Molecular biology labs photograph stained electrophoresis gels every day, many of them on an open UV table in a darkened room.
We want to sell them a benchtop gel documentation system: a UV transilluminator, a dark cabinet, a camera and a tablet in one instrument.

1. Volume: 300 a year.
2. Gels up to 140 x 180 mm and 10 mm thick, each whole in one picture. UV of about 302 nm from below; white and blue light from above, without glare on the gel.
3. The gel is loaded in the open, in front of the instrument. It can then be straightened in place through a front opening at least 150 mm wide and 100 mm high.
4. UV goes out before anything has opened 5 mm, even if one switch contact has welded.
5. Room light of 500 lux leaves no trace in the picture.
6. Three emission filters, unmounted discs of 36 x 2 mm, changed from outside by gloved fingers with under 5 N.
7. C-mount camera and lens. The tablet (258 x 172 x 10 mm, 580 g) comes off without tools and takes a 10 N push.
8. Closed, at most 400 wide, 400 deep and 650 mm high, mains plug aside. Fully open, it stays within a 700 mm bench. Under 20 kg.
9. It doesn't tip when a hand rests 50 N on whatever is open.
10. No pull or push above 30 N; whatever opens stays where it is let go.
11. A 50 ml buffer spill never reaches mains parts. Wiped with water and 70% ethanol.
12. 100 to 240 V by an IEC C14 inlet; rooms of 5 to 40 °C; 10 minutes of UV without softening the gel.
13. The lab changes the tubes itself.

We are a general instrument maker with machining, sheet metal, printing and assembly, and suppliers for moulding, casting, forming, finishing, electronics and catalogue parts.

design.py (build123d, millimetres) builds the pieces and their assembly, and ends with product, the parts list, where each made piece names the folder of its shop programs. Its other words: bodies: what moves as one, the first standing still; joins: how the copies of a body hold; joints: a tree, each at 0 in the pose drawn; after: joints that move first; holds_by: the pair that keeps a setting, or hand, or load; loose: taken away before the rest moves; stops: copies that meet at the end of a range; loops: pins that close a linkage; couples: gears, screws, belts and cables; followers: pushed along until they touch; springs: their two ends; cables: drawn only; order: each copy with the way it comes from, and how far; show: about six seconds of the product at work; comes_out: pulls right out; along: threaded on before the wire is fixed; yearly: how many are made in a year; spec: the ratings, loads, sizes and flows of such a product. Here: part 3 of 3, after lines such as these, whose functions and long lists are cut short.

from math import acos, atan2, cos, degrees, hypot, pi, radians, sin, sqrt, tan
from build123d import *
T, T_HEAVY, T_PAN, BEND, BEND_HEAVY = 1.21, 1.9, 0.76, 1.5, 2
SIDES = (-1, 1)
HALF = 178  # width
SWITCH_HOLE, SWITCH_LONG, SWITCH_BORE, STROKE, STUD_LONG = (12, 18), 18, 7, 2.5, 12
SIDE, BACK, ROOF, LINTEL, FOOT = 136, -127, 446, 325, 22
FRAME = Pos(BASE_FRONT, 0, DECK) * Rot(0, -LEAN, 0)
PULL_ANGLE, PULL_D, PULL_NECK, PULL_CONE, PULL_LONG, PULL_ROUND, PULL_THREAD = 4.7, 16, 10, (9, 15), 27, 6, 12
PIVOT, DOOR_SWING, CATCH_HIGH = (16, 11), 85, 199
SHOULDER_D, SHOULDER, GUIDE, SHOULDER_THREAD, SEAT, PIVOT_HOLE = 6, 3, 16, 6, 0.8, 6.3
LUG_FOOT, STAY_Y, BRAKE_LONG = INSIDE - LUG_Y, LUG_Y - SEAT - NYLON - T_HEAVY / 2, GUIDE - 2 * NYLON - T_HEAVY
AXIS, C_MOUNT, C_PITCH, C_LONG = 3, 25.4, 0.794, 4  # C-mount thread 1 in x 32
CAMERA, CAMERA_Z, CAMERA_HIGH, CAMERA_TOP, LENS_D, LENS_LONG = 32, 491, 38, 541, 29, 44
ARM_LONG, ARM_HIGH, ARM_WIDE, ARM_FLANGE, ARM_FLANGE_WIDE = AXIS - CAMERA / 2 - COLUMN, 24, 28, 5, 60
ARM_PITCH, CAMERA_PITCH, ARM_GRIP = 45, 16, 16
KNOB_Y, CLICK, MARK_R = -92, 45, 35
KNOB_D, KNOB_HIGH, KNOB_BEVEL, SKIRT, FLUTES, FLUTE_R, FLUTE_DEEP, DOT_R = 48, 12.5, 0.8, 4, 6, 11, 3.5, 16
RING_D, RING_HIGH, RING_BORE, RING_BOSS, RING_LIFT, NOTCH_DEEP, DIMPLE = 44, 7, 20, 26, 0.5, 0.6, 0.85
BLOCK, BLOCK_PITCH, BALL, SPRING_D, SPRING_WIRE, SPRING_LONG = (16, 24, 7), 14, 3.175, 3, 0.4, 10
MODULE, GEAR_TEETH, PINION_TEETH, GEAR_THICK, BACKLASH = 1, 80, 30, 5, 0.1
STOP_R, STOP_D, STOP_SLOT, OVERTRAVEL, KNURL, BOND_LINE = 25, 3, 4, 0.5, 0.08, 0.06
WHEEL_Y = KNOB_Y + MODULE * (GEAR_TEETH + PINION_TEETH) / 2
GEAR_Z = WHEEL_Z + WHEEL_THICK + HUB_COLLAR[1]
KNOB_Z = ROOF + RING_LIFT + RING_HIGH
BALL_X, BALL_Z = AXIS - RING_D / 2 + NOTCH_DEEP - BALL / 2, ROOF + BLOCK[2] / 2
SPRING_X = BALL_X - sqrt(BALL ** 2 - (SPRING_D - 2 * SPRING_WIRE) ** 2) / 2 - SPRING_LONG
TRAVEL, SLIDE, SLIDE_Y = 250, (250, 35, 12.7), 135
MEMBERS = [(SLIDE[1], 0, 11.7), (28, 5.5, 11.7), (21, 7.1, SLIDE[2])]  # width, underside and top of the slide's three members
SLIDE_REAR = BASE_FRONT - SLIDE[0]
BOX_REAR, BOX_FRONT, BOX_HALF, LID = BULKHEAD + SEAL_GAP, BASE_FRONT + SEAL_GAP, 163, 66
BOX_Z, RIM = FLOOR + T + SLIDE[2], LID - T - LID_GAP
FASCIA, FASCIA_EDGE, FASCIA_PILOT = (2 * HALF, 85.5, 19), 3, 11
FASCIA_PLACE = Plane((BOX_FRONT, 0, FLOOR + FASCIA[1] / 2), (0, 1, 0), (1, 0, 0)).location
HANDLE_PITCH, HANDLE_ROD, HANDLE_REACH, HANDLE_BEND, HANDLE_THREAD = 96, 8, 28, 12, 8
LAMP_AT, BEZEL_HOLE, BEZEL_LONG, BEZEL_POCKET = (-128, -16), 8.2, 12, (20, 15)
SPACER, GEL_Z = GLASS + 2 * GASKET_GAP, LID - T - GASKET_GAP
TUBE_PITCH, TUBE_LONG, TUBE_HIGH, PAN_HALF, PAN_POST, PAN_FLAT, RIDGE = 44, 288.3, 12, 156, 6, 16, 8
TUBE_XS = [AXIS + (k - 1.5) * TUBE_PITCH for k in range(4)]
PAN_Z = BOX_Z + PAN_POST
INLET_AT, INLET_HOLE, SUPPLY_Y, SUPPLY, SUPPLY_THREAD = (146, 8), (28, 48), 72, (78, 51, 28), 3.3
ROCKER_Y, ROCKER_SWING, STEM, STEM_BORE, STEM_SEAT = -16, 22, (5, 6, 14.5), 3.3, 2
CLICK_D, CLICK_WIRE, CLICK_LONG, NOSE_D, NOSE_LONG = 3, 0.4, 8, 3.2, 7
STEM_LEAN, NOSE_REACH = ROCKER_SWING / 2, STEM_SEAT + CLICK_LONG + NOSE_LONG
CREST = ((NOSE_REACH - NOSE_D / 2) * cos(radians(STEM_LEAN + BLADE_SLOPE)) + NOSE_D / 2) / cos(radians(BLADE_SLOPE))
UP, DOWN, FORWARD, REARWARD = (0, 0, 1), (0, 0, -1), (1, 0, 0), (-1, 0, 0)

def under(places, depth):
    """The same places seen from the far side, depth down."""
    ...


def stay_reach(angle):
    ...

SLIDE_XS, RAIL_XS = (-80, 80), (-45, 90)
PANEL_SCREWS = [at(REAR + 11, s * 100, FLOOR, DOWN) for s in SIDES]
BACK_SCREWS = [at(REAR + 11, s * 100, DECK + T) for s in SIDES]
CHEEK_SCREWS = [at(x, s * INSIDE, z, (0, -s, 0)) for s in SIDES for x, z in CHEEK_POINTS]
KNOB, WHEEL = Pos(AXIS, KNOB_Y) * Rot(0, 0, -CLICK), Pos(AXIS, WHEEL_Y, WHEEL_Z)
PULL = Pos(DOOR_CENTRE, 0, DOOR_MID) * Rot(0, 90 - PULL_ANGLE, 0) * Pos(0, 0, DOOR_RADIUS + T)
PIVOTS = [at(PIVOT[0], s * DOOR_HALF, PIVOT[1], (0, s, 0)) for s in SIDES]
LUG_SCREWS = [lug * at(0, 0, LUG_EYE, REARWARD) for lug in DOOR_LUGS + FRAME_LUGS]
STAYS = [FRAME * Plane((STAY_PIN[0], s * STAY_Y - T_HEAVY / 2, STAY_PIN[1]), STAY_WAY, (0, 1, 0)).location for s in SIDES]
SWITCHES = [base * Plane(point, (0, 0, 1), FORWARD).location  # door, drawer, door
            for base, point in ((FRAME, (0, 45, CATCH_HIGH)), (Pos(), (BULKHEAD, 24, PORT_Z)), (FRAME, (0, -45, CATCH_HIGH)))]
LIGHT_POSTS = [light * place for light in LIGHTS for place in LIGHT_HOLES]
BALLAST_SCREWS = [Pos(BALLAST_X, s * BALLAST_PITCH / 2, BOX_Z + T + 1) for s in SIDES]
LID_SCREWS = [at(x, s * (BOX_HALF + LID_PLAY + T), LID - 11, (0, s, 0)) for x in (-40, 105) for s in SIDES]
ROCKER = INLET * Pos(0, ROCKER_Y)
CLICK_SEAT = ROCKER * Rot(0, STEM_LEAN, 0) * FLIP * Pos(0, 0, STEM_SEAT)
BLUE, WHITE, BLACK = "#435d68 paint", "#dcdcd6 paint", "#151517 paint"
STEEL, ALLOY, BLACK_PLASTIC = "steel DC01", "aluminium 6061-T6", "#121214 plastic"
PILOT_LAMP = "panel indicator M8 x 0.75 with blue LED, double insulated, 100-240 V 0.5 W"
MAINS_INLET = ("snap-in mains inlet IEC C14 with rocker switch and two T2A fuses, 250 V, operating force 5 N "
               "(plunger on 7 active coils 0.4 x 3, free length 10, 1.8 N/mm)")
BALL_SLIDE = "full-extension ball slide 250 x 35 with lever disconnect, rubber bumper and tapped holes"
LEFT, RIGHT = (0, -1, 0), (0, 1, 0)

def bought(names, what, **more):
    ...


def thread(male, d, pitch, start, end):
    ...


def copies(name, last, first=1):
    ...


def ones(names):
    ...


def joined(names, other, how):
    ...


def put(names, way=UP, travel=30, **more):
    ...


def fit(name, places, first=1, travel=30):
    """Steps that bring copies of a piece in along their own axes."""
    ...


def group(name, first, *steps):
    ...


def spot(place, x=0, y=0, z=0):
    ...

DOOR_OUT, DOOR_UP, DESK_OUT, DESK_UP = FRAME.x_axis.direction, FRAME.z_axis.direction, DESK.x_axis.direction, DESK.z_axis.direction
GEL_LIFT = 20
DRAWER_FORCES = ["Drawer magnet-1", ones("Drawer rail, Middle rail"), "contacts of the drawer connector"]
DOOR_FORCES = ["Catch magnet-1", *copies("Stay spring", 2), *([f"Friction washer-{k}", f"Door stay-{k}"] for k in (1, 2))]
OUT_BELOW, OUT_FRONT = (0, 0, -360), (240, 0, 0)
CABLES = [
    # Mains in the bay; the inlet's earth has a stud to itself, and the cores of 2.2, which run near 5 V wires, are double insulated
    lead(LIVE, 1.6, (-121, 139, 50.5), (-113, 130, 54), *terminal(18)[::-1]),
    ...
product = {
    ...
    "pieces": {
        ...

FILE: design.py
        **bought("Interlock switch, Interlock plunger", "snap-in interlock switch with guarded plunger and moulded-on leads, two poles, normally open, 250 V 6 A",
                 material="PA6", finish=BLACK_PLASTIC),
        **bought("Drawer socket", "drawer connector, floating finger-proof socket, 2 poles and earth, 250 V 6 A, 100 000 matings", material="PBT-GF30 V0", finish=BLACK_PLASTIC),
        **bought("Drawer plug", "drawer connector, plug with leading earth pin, 2 poles and earth, 250 V 6 A, 100 000 matings", material="PBT-GF30 V0", finish=BLACK_PLASTIC),
        # The inlet comes with rocker, spring, plunger and blade fitted and greased
        **bought("Mains inlet, Mains rocker, Rocker plunger", MAINS_INLET, material="PA6", finish=BLACK_PLASTIC),
        **bought("Contact blade", MAINS_INLET, material="brass C260", finish="silver"),
        **bought("Rocker spring", MAINS_INLET, material="stainless steel 304", finish="stainless steel"),
        **bought("Power supply", "enclosed power supply 100-240 V to 5 V, 25 W", finish="aluminium", grams=200,
                 threads=[thread(False, 3, 0.5, (s * 27.5, 0, 0), (s * 27.5, 0, SUPPLY_THREAD)) for s in SIDES]),
        **bought("Fan", "fan 50 x 10, 5 V 0.7 W", material="PBT-GF30", finish=BLACK_PLASTIC, grams=18),
        **bought("USB hub", "powered USB hub, 4 ports, 5 V", material="ABS", finish=BLACK_PLASTIC, grams=45),
        **bought("Camera", "USB camera 5 MP, C-mount, 5 V 2 W", finish=BLACK, grams=70,
                 threads=[thread(False, C_MOUNT, C_PITCH, (0, 0, 0), (0, 0, 6)),
                          *(thread(False, 3, 0.5, (-CAMERA / 2, s * CAMERA_PITCH / 2, ARM_HIGH / 2), (4.6 - CAMERA / 2, s * CAMERA_PITCH / 2, ARM_HIGH / 2)) for s in SIDES)]),
        **bought("Lens", "C-mount lens 8 mm f/1.4", finish=BLACK, grams=65, threads=[thread(True, C_MOUNT, C_PITCH, (0, 0, 0), (0, 0, C_LONG))]),
        **bought("Emission filter", "emission filter, unmounted, 36 x 2", material="glass", finish="#d9741a plastic"),
        **bought("Tablet", "tablet computer 10.1 inch, 5 V 10 W", finish="#1b1c22 plastic", grams=580),
        **bought("Drawer slide", BALL_SLIDE, finish="zinc steel", grams=120,
                 threads=[thread(False, 4, 0.7, (x - SLIDE_REAR, 0, 0), (x - SLIDE_REAR, 0, 5.3)) for x in SLIDE_XS]),
        **bought("Middle rail", BALL_SLIDE, finish="zinc steel", grams=80),
        **bought("Drawer rail", BALL_SLIDE, finish="zinc steel", grams=60,
                 threads=[thread(False, 4, 0.7, (x - SLIDE_REAR, 0, SLIDE[2]), (x - SLIDE_REAR, 0, MEMBERS[2][1])) for x in RAIL_XS]),
        **bought("UV tube", "UV-B fluorescent lamp T5 G5, 302 nm, 8 W", material="glass", finish="white plastic", grams=28),
        **bought("Lamp holder", "snap-in lamp holder G5, two terminals", material="PC", finish="white plastic"),
        **bought("Ballast", "electronic programmed-start ballast 4 x 8 W with inrush limiter, 100-240 V", finish="white paint", grams=150),
        **bought("UV window", "UV-pass filter glass 212 x 172 x 3", material="glass", finish="#2a1245 plastic"),
        **bought("LED bezel", PILOT_LAMP, material="brass C360", finish="chrome", threads=[thread(True, 8, 0.75, (0, 0, 0), (0, 0, -BEZEL_LONG))]),
        **bought("UV indicator", PILOT_LAMP, material="PC", finish="#1530c0 plastic"),
        **bought("Gel", "agarose gel 150 x 100", finish="#f0c9a0 plastic", grams=75, prop=True),
    },
    "bodies": {
        "frame": ones("Base"),
        "drawer": [*ones("Lamp box, Reflector, Ballast, Lamp lid, Window frame, UV window, Drawer front, Drawer seal, Drawer handle, Drawer plug"),
                   *ones("LED bezel, Bezel nut, UV indicator, Box grommet"), "Interlock pin-2", *copies("Lid seal", 2),
                   *copies("Window gasket", 2), *copies("Window stud", 6), *copies("Window spacer", 6), *copies("Window nut", 6),
                   *copies("Drawer rail", 2), *copies("Rail screw", 4), *copies("Reflector post", 4), *copies("Reflector screw", 4), *copies("Lamp holder", 8),
                   *copies("UV tube", 4), *copies("Ballast screw", 2), *copies("Box nut", 6), *copies("Lid screw", 4), *copies("Front screw", 2),
                   *copies("Handle screw", 2), *copies("Earth stud", 5, 4), *copies("Earth washer", 5, 4), *copies("Earth nut", 5, 4)],
        "left middle": ["Middle rail-1"],
        "right middle": ["Middle rail-2"],
        "door": [*ones("Door skin, Door liner, Knob stud, Door knob, Interlock pin"), "Interlock pin-3", *copies("Door pivot", 2), *copies("Pivot nut", 2), *copies("Stay lug", 2),
                 *copies("Lug nut", 2), *copies("Stay screw", 2), *copies("Seat washer", 4)],
        "left stay": ["Door stay-1"],
        "right stay": ["Door stay-2"],
        "knob": ones("Filter knob, Detent ring, Knob set screw, Knob shaft, Drive gear"),
        "wheel": [*ones("Pinion, Filter wheel"), *copies("Emission filter", 3)],
        "ball": ones("Detent ball"),
        "door plunger": ["Interlock plunger-1"],
        "drawer plunger": ["Interlock plunger-2"],
        "second door plunger": ["Interlock plunger-3"],
        "rocker": ones("Mains rocker, Rocker spring"),
        "rocker plunger": ones("Rocker plunger"),
        "lens": ones("Lens"),
        "gel": ones("Gel"),
    },
    "joins": [
        # TIG seams, ground flush where they show; they also shut the corners of base and lamp box
        *joined([*ones("Deck, Bulkhead"), *copies("Foot arm", 2)], "Base-1", "weld"),
        ["Bulkhead-1", "Deck-1", "weld"], ["Air baffle-1", "Bulkhead-1", "weld"], ["Door frame-1", "Cabinet wrap-1", "weld"],
        ["Stay lug-3", "Left side-1", "weld"], ["Stay lug-4", "Right side-1", "weld"],
        *joined(ones("Cabinet wrap, Door frame"), "Left side-1", "weld"),
        *joined(ones("Cabinet wrap, Door frame"), "Right side-1", "weld"),
        *joined(copies("Stay lug", 4, 3), "Door frame-1", "weld"),
        *joined(["Door skin-1", *copies("Stay lug", 2)], "Door liner-1", "weld"),
        *joined(ones("Hood top, Hood soffit"), "Hood band-1", "weld"),
        # Nuts, studs and standoffs are clinched: the sheet flows into their undercuts
        *joined(copies("Cabinet nut", 4), "Deck-1", "press"),
        *joined([*copies("Panel nut", 4), *copies("Board post", 4), *copies("Earth stud", 2)], "Rear panel-1", "press"),
        *joined(["Catch nut-2", "Earth stud-3"], "Bulkhead-1", "press"),
        *joined([*copies("Box nut", 6), *copies("Reflector post", 4), "Earth stud-4", "Interlock pin-2"], "Lamp box-1", "press"),
        *joined([*copies("Window stud", 6), "Earth stud-5"], "Lamp lid-1", "press"),
        *joined([*copies("Pivot nut", 2), "Interlock pin-1", "Interlock pin-3"], "Door liner-1", "press"),
        *joined(copies("Hood nut", 2), "Hood top-1", "press"),
        *joined([*copies("Hood nut", 4, 3), *copies("Arm nut", 2), *copies("Bracket nut", 2)], "Hood soffit-1", "press"),
        *joined(copies("Cradle stud", 2), "Tablet cradle-1", "press"),
        *joined(copies("Light post", 2), "Left side-1", "press"),
        *joined(copies("Light post", 4, 3), "Right side-1", "press"),
        *([f"Lug nut-{k}", f"Stay lug-{k}", "press"] for k in range(1, 5)),
        *([*ones(pair), "press"] for pair in ("Catch nut, Door frame", "Knob stud, Door skin")),
        ["Stop pin-1", "Gear plate-1", "press"],
        ["UV indicator-1", "LED bezel-1", "press"],  # they come as one unit
        # Knurled, and pressed in a jig that times the stop slot to the flat, and a tooth to a filter
        *([*ones(pair), "press"] for pair in ("Drive gear, Knob shaft", "Pinion, Filter wheel")),
        # The wheel is meshed with the gear at its stop and the first filter in the aperture; the ring goes on last, and its ball holds it while the retaining compound cures
        ["Detent ring-1", "Filter knob-1", "glue"],
        # Seals, pad, gaskets, hub, tie and feet stick by adhesive film; the backings are bonded into the cheeks with acrylic
        *([*ones(pair), "glue"] for pair in ("Door seal, Door frame", "Drawer seal, Drawer front", "Lens seal, Lens collar", "Tablet pad, Tablet cradle", "Window gasket, Lamp lid",
                                             "Cable tie, Tablet bracket", "USB hub, Hood top", "Cheek backing, Left cheek")),
        ["Cheek backing-2", "Right cheek-1", "glue"], ["Window gasket-2", "Window frame-1", "glue"],
        *joined(copies("Lid seal", 2), "Lamp box-1", "glue"),
        *joined(copies("Port seal", 2), "Bulkhead-1", "glue"),
        *joined(copies("Foot", 2), "Base-1", "glue"),
        *([f"Front foot-{k}", f"Foot arm-{k}", "glue"] for k in (1, 2)),
        ["UV window-1", "Window gasket-2", "glue"],  # the film on the dry side only places the glass; the frame clamps it
        *joined(copies("Emission filter", 3), "Filter wheel-1", "glue"),  # black silicone round the rim
        *joined(copies("Lamp holder", 8), "Reflector-1", "snap"),
        *([*ones(pair), "snap"] for pair in ("Deck grommet, Deck", "Roof grommet, Cabinet wrap", "Column grommet, Hood soffit", "Box grommet, Lamp box",
                                             "Drawer socket, Bulkhead", "Drawer plug, Lamp box")),
        *joined(copies("Grommet", 2), "Hood top-1", "snap"),
        ["Interlock switch-1", "Door frame-1", "snap"], ["Interlock switch-3", "Door frame-1", "snap"], ["Interlock switch-2", "Bulkhead-1", "snap"], ["Mains inlet-1", "Rear panel-1", "snap"],
    ],
    "joints": [
        {"name": "drawer", "type": "slide", "on": "frame", "moves": "drawer", "at": [0, 0, BOX_Z], "axis": FORWARD, "range": [0, TRAVEL],
         "holds_by": ["Drawer magnet-1", "Lamp box-1"]},
        *({"name": name, "type": "slide", "on": "frame", "moves": name, "at": [0, s * SLIDE_Y, BOX_Z], "axis": FORWARD, "range": [0, TRAVEL / 2]}
          for name, s in zip(("left middle", "right middle"), SIDES)),
        {"name": "door", "type": "hinge", "on": "frame", "moves": "door", "at": spot(FRAME, PIVOT[0], 0, PIVOT[1]), "axis": RIGHT, "range": [0, DOOR_SWING],
         "holds_by": ["Catch magnet-1", "Door liner-1"]},  # the magnet holds it shut; on the way down the friction washers of the stays carry it
        *({"name": name, "type": "hinge", "on": "door", "moves": name, "at": spot(place), "axis": RIGHT} for name, place in zip(("left stay", "right stay"), STAYS)),
        {"name": "knob", "type": "hinge", "on": "frame", "moves": "knob", "at": [AXIS, KNOB_Y, ROOF], "axis": UP, "range": [-OVERTRAVEL, 2 * CLICK + OVERTRAVEL],
         "holds_by": ["Detent ball-1", "Detent ring-1"]},
        {"name": "wheel", "type": "hinge", "on": "frame", "moves": "wheel", "at": [AXIS, WHEEL_Y, GEAR_Z], "axis": UP},
        {"name": "ball", "type": "slide", "on": "frame", "moves": "ball", "at": [BALL_X, KNOB_Y, BALL_Z], "axis": REARWARD, "range": [0, NOTCH_DEEP + 0.1]},
        *({"name": name, "type": "slide", "on": "frame", "moves": name, "at": spot(place), "axis": place.z_axis.direction, "range": [0, STROKE]}
          for name, place in zip(("door plunger", "drawer plunger", "second door plunger"), SWITCHES)),
        {"name": "rocker", "type": "hinge", "on": "frame", "moves": "rocker", "at": spot(ROCKER), "axis": UP, "range": [0, ROCKER_SWING],
         "holds_by": ["Rocker plunger-1", "Contact blade-1"]},
        {"name": "rocker plunger", "type": "slide", "on": "rocker", "moves": "rocker plunger", "at": spot(CLICK_SEAT, z=CLICK_LONG),
         "axis": -CLICK_SEAT.z_axis.direction, "range": [0, NOSE_REACH - CREST + 0.1]},
        # The lens is screwed home on the camera's flange; it is changed with the hood lifted
        {"name": "lens", "type": "screw", "on": "frame", "moves": "lens", "at": [AXIS, 0, CAMERA_Z], "axis": DOWN, "pitch": C_PITCH,
         "range": [0, round(360 * C_LONG / C_PITCH)], "comes_out": True},
        {"name": "gel", "type": "slide", "on": "drawer", "moves": "gel", "at": [AXIS, 0, GEL_Z], "axis": UP, "range": [0, GEL_LIFT], "loose": True,
         "after": {"drawer": TRAVEL}},  # it only lies there and is lifted right away; the range keeps to the headroom under the deck
    ],
    "stops": [
        {"joint": "drawer", "at": 0, "between": ["Lamp box-1", "Drawer magnet-1"]},
        {"joint": "drawer", "at": TRAVEL, "between": ["Drawer rail-1", "Middle rail-1"]},
        {"joint": "door", "at": 0, "between": ["Door liner-1", "Catch magnet-1"]},
        {"joint": "door", "at": DOOR_SWING, "between": ["Door stay-1", "Guide screw-1"]},
        *({"joint": "knob", "at": angle, "between": ["Drive gear-1", "Stop pin-1"]} for angle in (-OVERTRAVEL, 2 * CLICK + OVERTRAVEL)),
        *({"joint": "rocker", "at": angle, "between": ["Mains rocker-1", "Mains inlet-1"]} for angle in (0, ROCKER_SWING)),
        {"joint": "lens", "at": 0, "between": ["Lens-1", "Camera-1"]},
    ],
    "loops": [{"type": "slot", "between": [name, "frame"], "at": spot(place, stay_reach(0)), "axis": RIGHT, "along": place.x_axis.direction}
              for name, place in zip(("left stay", "right stay"), STAYS)],
    "couples": [{"follows": "wheel", "drive": "knob", "ratio": -GEAR_TEETH / PINION_TEETH, "between": ["Pinion-1", "Drive gear-1"]}],
    "followers": [
        {"joint": "ball", "between": ["Detent ball-1", "Detent ring-1"], "toward": -1},
        {"joint": "rocker plunger", "between": ["Rocker plunger-1", "Contact blade-1"], "toward": -1},
        {"joint": "door plunger", "between": ["Interlock plunger-1", "Interlock pin-1"], "toward": 1},
        {"joint": "drawer plunger", "between": ["Interlock plunger-2", "Interlock pin-2"], "toward": 1},
        {"joint": "second door plunger", "between": ["Interlock plunger-3", "Interlock pin-3"], "toward": 1},
        # A slide's own detent keeps its middle member back until the inner one takes it along
        *({"joint": name, "between": [f"Middle rail-{k}", f"Drawer rail-{k}"], "toward": -1} for k, name in enumerate(("left middle", "right middle"), 1)),
    ],

    "springs": [{"copy": "Detent spring-1", "from": ["frame", [SPRING_X, KNOB_Y, BALL_Z]], "to": ["ball", [SPRING_X + SPRING_LONG, KNOB_Y, BALL_Z]]},
                {"copy": "Rocker spring-1", "from": ["rocker", spot(CLICK_SEAT)], "to": ["rocker plunger", spot(CLICK_SEAT, z=CLICK_LONG)]},
                *({"copy": f"Stay spring-{k}", "from": ["frame", spot(place, z=SEAT + GUIDE - BRAKE_LONG)], "to": ["frame", spot(place, z=SEAT + GUIDE)]}
                  for k, place in enumerate(LUG_SCREWS[2:], 1))],
    "cables": CABLES,
    # Each weldment is coated after its last seam, and the wiring is laid between these steps
    "order": [
        {"put": ["Base-1"]},
        put(copies("Foot arm", 2), DOWN),
        group("bulkhead", "Bulkhead-1", put("Catch nut-2", REARWARD), put("Earth stud-3", FORWARD), put("Air baffle-1", REARWARD, 50)),
        put("@bulkhead", UP, 100),
        group("deck", "Deck-1", put(copies("Cabinet nut", 4), DOWN)),
        put("@deck"),
        put([*copies("Foot", 2), *copies("Front foot", 2)], DOWN),
        put("Deck grommet-1"),
        put("Earth washer-3", REARWARD),
        put("Earth nut-3", REARWARD),
        put([*ones("Drawer magnet, Drawer socket"), *copies("Port seal", 2)], FORWARD),
        put(["Interlock switch-2", "Interlock plunger-2"], FORWARD),
        *(put([f"Drawer slide-{k}", f"Middle rail-{k}"], FORWARD, 260) for k in (1, 2)),
        put(copies("Slide screw", 4), DOWN),
        group("drawer", "Lamp box-1",
              put([*copies("Reflector post", 4), "Earth stud-4"], DOWN),
              put("Interlock pin-2", FORWARD),
              *fit("Box nut", under(BALLAST_SCREWS + LID_SCREWS, T)),
              put(ones("Drawer plug, Box grommet"), REARWARD),
              put(["Earth washer-4", *copies("Lid seal", 2)]),
              put("Earth nut-4"),
              group("fascia", "Drawer front-1", put(ones("LED bezel, UV indicator"), FORWARD), put(ones("Drawer seal, Bezel nut"), REARWARD)),
              put("@fascia", FORWARD),
              put("Drawer handle-1", FORWARD),
              put("Ballast-1", UP, 60),
              put(copies("Ballast screw", 2)),
              {"put": [*copies("Front screw", 2), *copies("Handle screw", 2)], "path": [[-45, 0, 0], [0, 0, 30]]},
              put(copies("Drawer rail", 2), DOWN),
              put(copies("Rail screw", 4)),
              group("reflector", "Reflector-1", put(copies("Lamp holder", 8))),
              put("@reflector", UP, 50),
              put(copies("Reflector screw", 4)),
              *(put(f"UV tube-{k}", turn={"at": [x, 0, PAN_Z + T_PAN + TUBE_HIGH], "axis": RIGHT, "angle": 90}) for k, x in enumerate(TUBE_XS, 1)),
              group("lid", "Lamp lid-1",
                    put([*copies("Window stud", 6), "Earth stud-5"]),
                    put(["Earth washer-5", "Window gasket-1", *copies("Window spacer", 6)], DOWN),
                    put(["Earth nut-5", "UV window-1"], DOWN),
                    group("window frame", "Window frame-1", put("Window gasket-2")),
                    put("@window frame", DOWN),
                    put(copies("Window nut", 6), DOWN)),
              put("@lid"),
              *fit("Lid screw", LID_SCREWS),
              put("Gel-1")),  # the user lays it on, not the maker
        group("electrics", "Rear panel-1",
              *fit("Panel nut", under(PANEL_SCREWS + BACK_SCREWS, T)),
              put([*copies("Board post", 4), *copies("Earth stud", 2)], REARWARD),
              put(ones("Mains inlet, Mains rocker, Rocker spring, Rocker plunger, Contact blade"), REARWARD, 40),
              put([*copies("Earth washer", 2), *ones("Power supply, Fan, Control board")], FORWARD),
              put([*copies("Earth nut", 2), *copies("Board screw", 4)], FORWARD),
              put([*copies("Supply screw", 2), *copies("Fan screw", 4)], REARWARD),
              put(copies("Fan nut", 4), FORWARD)),
        put("@electrics", REARWARD, 50),
        put(copies("Panel screw", 2), DOWN),
        group("cabinet", "Cabinet wrap-1",
              *(group(f"lug {k}", f"Stay lug-{k}", *fit("Lug nut", under(LUG_SCREWS[k - 1:k], T), k)) for k in (3, 4)),
              group("door frame", "Door frame-1", put("Catch nut-1", -DOOR_OUT), put(["@lug 3", "@lug 4"], -DOOR_OUT)),
              put("@door frame", DOWN, 240),
              *(step for k, name, way in ((1, "Left side", LEFT), (2, "Right side", RIGHT)) for step in (
                  group(name, f"{name}-1", put(copies("Light post", 2 * k, 2 * k - 1), way)),
                  put(f"@{name}", way, 50))),
              *fit("Light board", LIGHT_POSTS[::2]),
              *fit("Light screw", LIGHT_POSTS),
              put("Roof grommet-1"),
              put(ones("Door seal, Catch magnet"), DOOR_OUT),
              put([*ones("Interlock switch, Interlock plunger"), "Interlock switch-3", "Interlock plunger-3"], DOOR_OUT),
              group("gear plate", "Gear plate-1", put("Stop pin-1", DOWN)),
              {"put": ["@gear plate"], "path": [[0, 0, -30], [0, 30, 0], OUT_BELOW]},
              put(ones("Lens plate, Detent block")),
              put([*copies("Plate screw", 4), *copies("Block screw", 2)]),
              group("gear", "Knob shaft-1", put("Drive gear-1", UP, 40)),
              {"put": ["@gear"], "path": [[0, 0, -45], [0, 60, 0], OUT_BELOW]},
              group("wheel", "Filter wheel-1", put("Pinion-1"), put(copies("Emission filter", 3))),
              put("@wheel", DOWN, 360),
              put("Wheel axle-1", DOWN, 360),
              group("knob", "Filter knob-1", put("Detent ring-1", DOWN)),
              put("@knob"),
              put("Knob set screw-1", -KNOB.x_axis.direction),
              *(put(name, REARWARD) for name in ones("Detent ball, Detent spring, Detent screw")),
              group("collar", "Lens collar-1", put("Lens seal-1", DOWN)),
              put("@collar"),
              put(copies("Collar screw", 3)),
              group("door", "Door liner-1",
                    *fit("Pivot nut", under(PIVOTS, T)),
                    put(["Interlock pin-1", "Interlock pin-3"], DOOR_OUT),
                    *(group(f"lug {k}", f"Stay lug-{k}", *fit("Lug nut", under(LUG_SCREWS[k - 1:k], T), k)) for k in (1, 2)),
                    put(["@lug 1", "@lug 2"], -DOOR_OUT),
                    group("skin", "Door skin-1", *fit("Knob stud", under([FRAME * PULL], T))),
                    put("@skin", DOOR_OUT),
                    *fit("Door knob", [FRAME * PULL]),
                    *fit("Seat washer", PIVOTS + LUG_SCREWS[:2]),
                    *fit("Door stay", LUG_SCREWS[:2]),
                    *fit("Stay screw", LUG_SCREWS[:2])),
              {"put": ["@door"], "path": [14 * DOOR_OUT, -52 * DOOR_UP, 90 * DOOR_OUT]},
              *fit("Door pivot", PIVOTS),
              *({"put": names, "path": [-40 * DOOR_OUT, OUT_BELOW]} for names in (copies("Seat washer", 6, 5), copies("Friction washer", 2))),
              *(step for k, s in zip((1, 2), SIDES) for step in (
                  group(f"brake {k}", f"Guide screw-{k}", put(f"Stay spring-{k}", (0, s, 0)), put(f"Friction washer-{k + 2}", (0, s, 0))),
                  {"put": [f"@brake {k}"], "path": [[0, -s * 30, 0], [-40, 0, 0], OUT_BELOW]})),
              group("hood", "Hood band-1",
                    group("hood top", "Hood top-1", put(copies("Hood nut", 2))),
                    put("@hood top", UP, 130),
                    group("soffit", "Hood soffit-1", put([*copies("Hood nut", 4, 3), *copies("Bracket nut", 2)]), put(copies("Arm nut", 2), REARWARD)),
                    put("@soffit", DOWN, 110),
                    {"put": ["USB hub-1"], "path": [[25, 0, 0], [0, 0, -90]]},
                    put(copies("Grommet", 2)),
                    put("Column grommet-1", FORWARD),
                    group("camera", "Camera-1", put("Lens-1", DOWN), put("Camera arm-1", REARWARD), put(copies("Camera screw", 2), REARWARD)),
                    put("@camera", DOWN, 110),
                    put(copies("Arm screw", 2), FORWARD)),
              put("@hood"),
              {"put": copies("Hood screw", 2), "path": [[0, 0, -40], [20, 0, 0], OUT_BELOW]},
              {"put": copies("Hood screw", 4, 3), "path": [[0, 0, -9], [-20, 0, 0], [0, 0, -40], [-25, 0, 0], OUT_BELOW]}),
        put("@cabinet"),
        put([*copies("Back screw", 2), *copies("Cabinet screw", 4)]),
        *(step for k, name, way in ((1, "Left cheek", LEFT), (2, "Right cheek", RIGHT)) for step in (
            group(name, f"{name}-1", put(f"Cheek backing-{k}", -Vector(way))),
            put(f"@{name}", way, 50))),
        *({"put": [f"Cheek screw-{k}"], "path": [70 * place.z_axis.direction, [AXIS - place.position.X, 0, 0], [0, 0, LID - place.position.Z], OUT_FRONT]}
          for k, place in enumerate(CHEEK_SCREWS, 1)),
        put("@drawer", FORWARD, 300),
        put("Tablet bracket-1", FORWARD, 60),
        put([*copies("Bracket screw", 2), "Cable tie-1"], DOWN, 15),
        group("tablet", "Tablet cradle-1",
              put(copies("Cradle stud", 2), DESK_OUT),
              put("Tablet pad-1", DESK_OUT),
              put("Tablet-1", DESK_UP, 140),
              {"put": ["Tablet clamp-1"], "path": [7.4 * DESK_UP, -30 * DESK_OUT]}),
        put("@tablet", DESK_OUT),
        put(copies("Wing nut", 2), -DESK_OUT, 15),
    ],
    "show": [
        {"move": {"drawer": TRAVEL}, "seconds": 1.3}, {"move": {"drawer": 0}, "seconds": 1.1},
        {"move": {"door": DOOR_SWING}, "seconds": 1}, {"move": {"door": 0}, "seconds": 0.9},
        {"move": {"knob": 2 * CLICK}, "seconds": 1}, {"light": True, "seconds": 1},
    ],
    "spec": {
        "size": [None, 2 * HALF, None], "grams": 17800, "volts": 230, "watts": 60,
        "mates": [["Camera-1", "C-mount female"], ["Lens-1", "C-mount male"]],
        "wetted": ones("UV window, Lamp lid, Window gasket"), "meets": ["water", "ethanol"], "range_c": [5, 40],
        # The peaks of door and drawer are the magnet's pull, less the 8 N and 18 N with which foam and plungers push back
        "acts": [
            {"act": "key press", "joint": "rocker", "from": 0, "to": ROCKER_SWING, "grip": "Mains rocker-1", "at": spot(ROCKER, -6, 0, 5.6), "hold": "Base-1",
             "by": ["Rocker spring-1", ["Rocker plunger-1", "Contact blade-1"]],
             "curve": [[0, 5], [8, 4.5], [STEM_LEAN, 1.2], [14, -1.7], [21.5, -2.2], [ROCKER_SWING, 5]], "source": "worked"},
            {"act": "drawer", "joint": "drawer", "from": 0, "to": TRAVEL, "grip": "Drawer handle-1", "at": spot(FASCIA_PLACE, 0, 0, FASCIA[2] + HANDLE_REACH),
             "hold": "Base-1", "by": DRAWER_FORCES, "curve": [[0, 25], [1, 10], [4, 6], [14, 3], [TRAVEL - 5, 3], [TRAVEL, 10]], "source": "worked"},
            {"act": "lay the gel on", "joint": "gel", "from": GEL_LIFT, "to": 0, "grip": "Gel-1", "at": [AXIS, 0, GEL_Z + 2.5], "hold": "Base-1", "by": ["its weight"],
             "curve": [[GEL_LIFT, -0.7], [0, -0.7]], "source": "worked"},
            {"act": "drawer", "joint": "drawer", "from": TRAVEL, "to": 0, "grip": "Drawer handle-1", "at": spot(FASCIA_PLACE, 0, 0, FASCIA[2] + HANDLE_REACH),
             "hold": "Base-1", "by": DRAWER_FORCES, "curve": [[TRAVEL, 3], [14, 3], [4, 6], [2, 7], [0, -15]], "source": "worked"},
            {"act": "door", "joint": "door", "from": 0, "to": DOOR_SWING, "grip": "Door knob-1", "at": spot(FRAME * PULL, 0, 0, PULL_LONG - 8), "hold": "Base-1",
             "by": DOOR_FORCES, "curve": [[0, 13], [1, 4], [5, 4], [20, 8], [45, 5], [DOOR_SWING, 1]], "source": "worked"},
            {"act": "door", "joint": "door", "from": DOOR_SWING, "to": 0, "grip": "Door knob-1", "at": spot(FRAME * PULL, 0, 0, PULL_LONG - 8), "hold": "Base-1",
             "by": DOOR_FORCES, "curve": [[DOOR_SWING, 15], [45, 14], [20, 11], [5, 4], [1, 0], [0, -10]], "source": "worked"},
            {"act": "knob detent", "joint": "knob", "from": 0, "to": CLICK, "grip": "Filter knob-1", "at": [AXIS, KNOB_Y, KNOB_Z + KNOB_HIGH / 2], "hold": "Base-1",
             "by": ["Detent spring-1", ["Detent ball-1", "Detent ring-1"]], "curve": [[0, 0], [1, 75], [5, 15], [40, 15], [43, -45], [CLICK, 0]], "source": "worked"},
        ],
    },
}
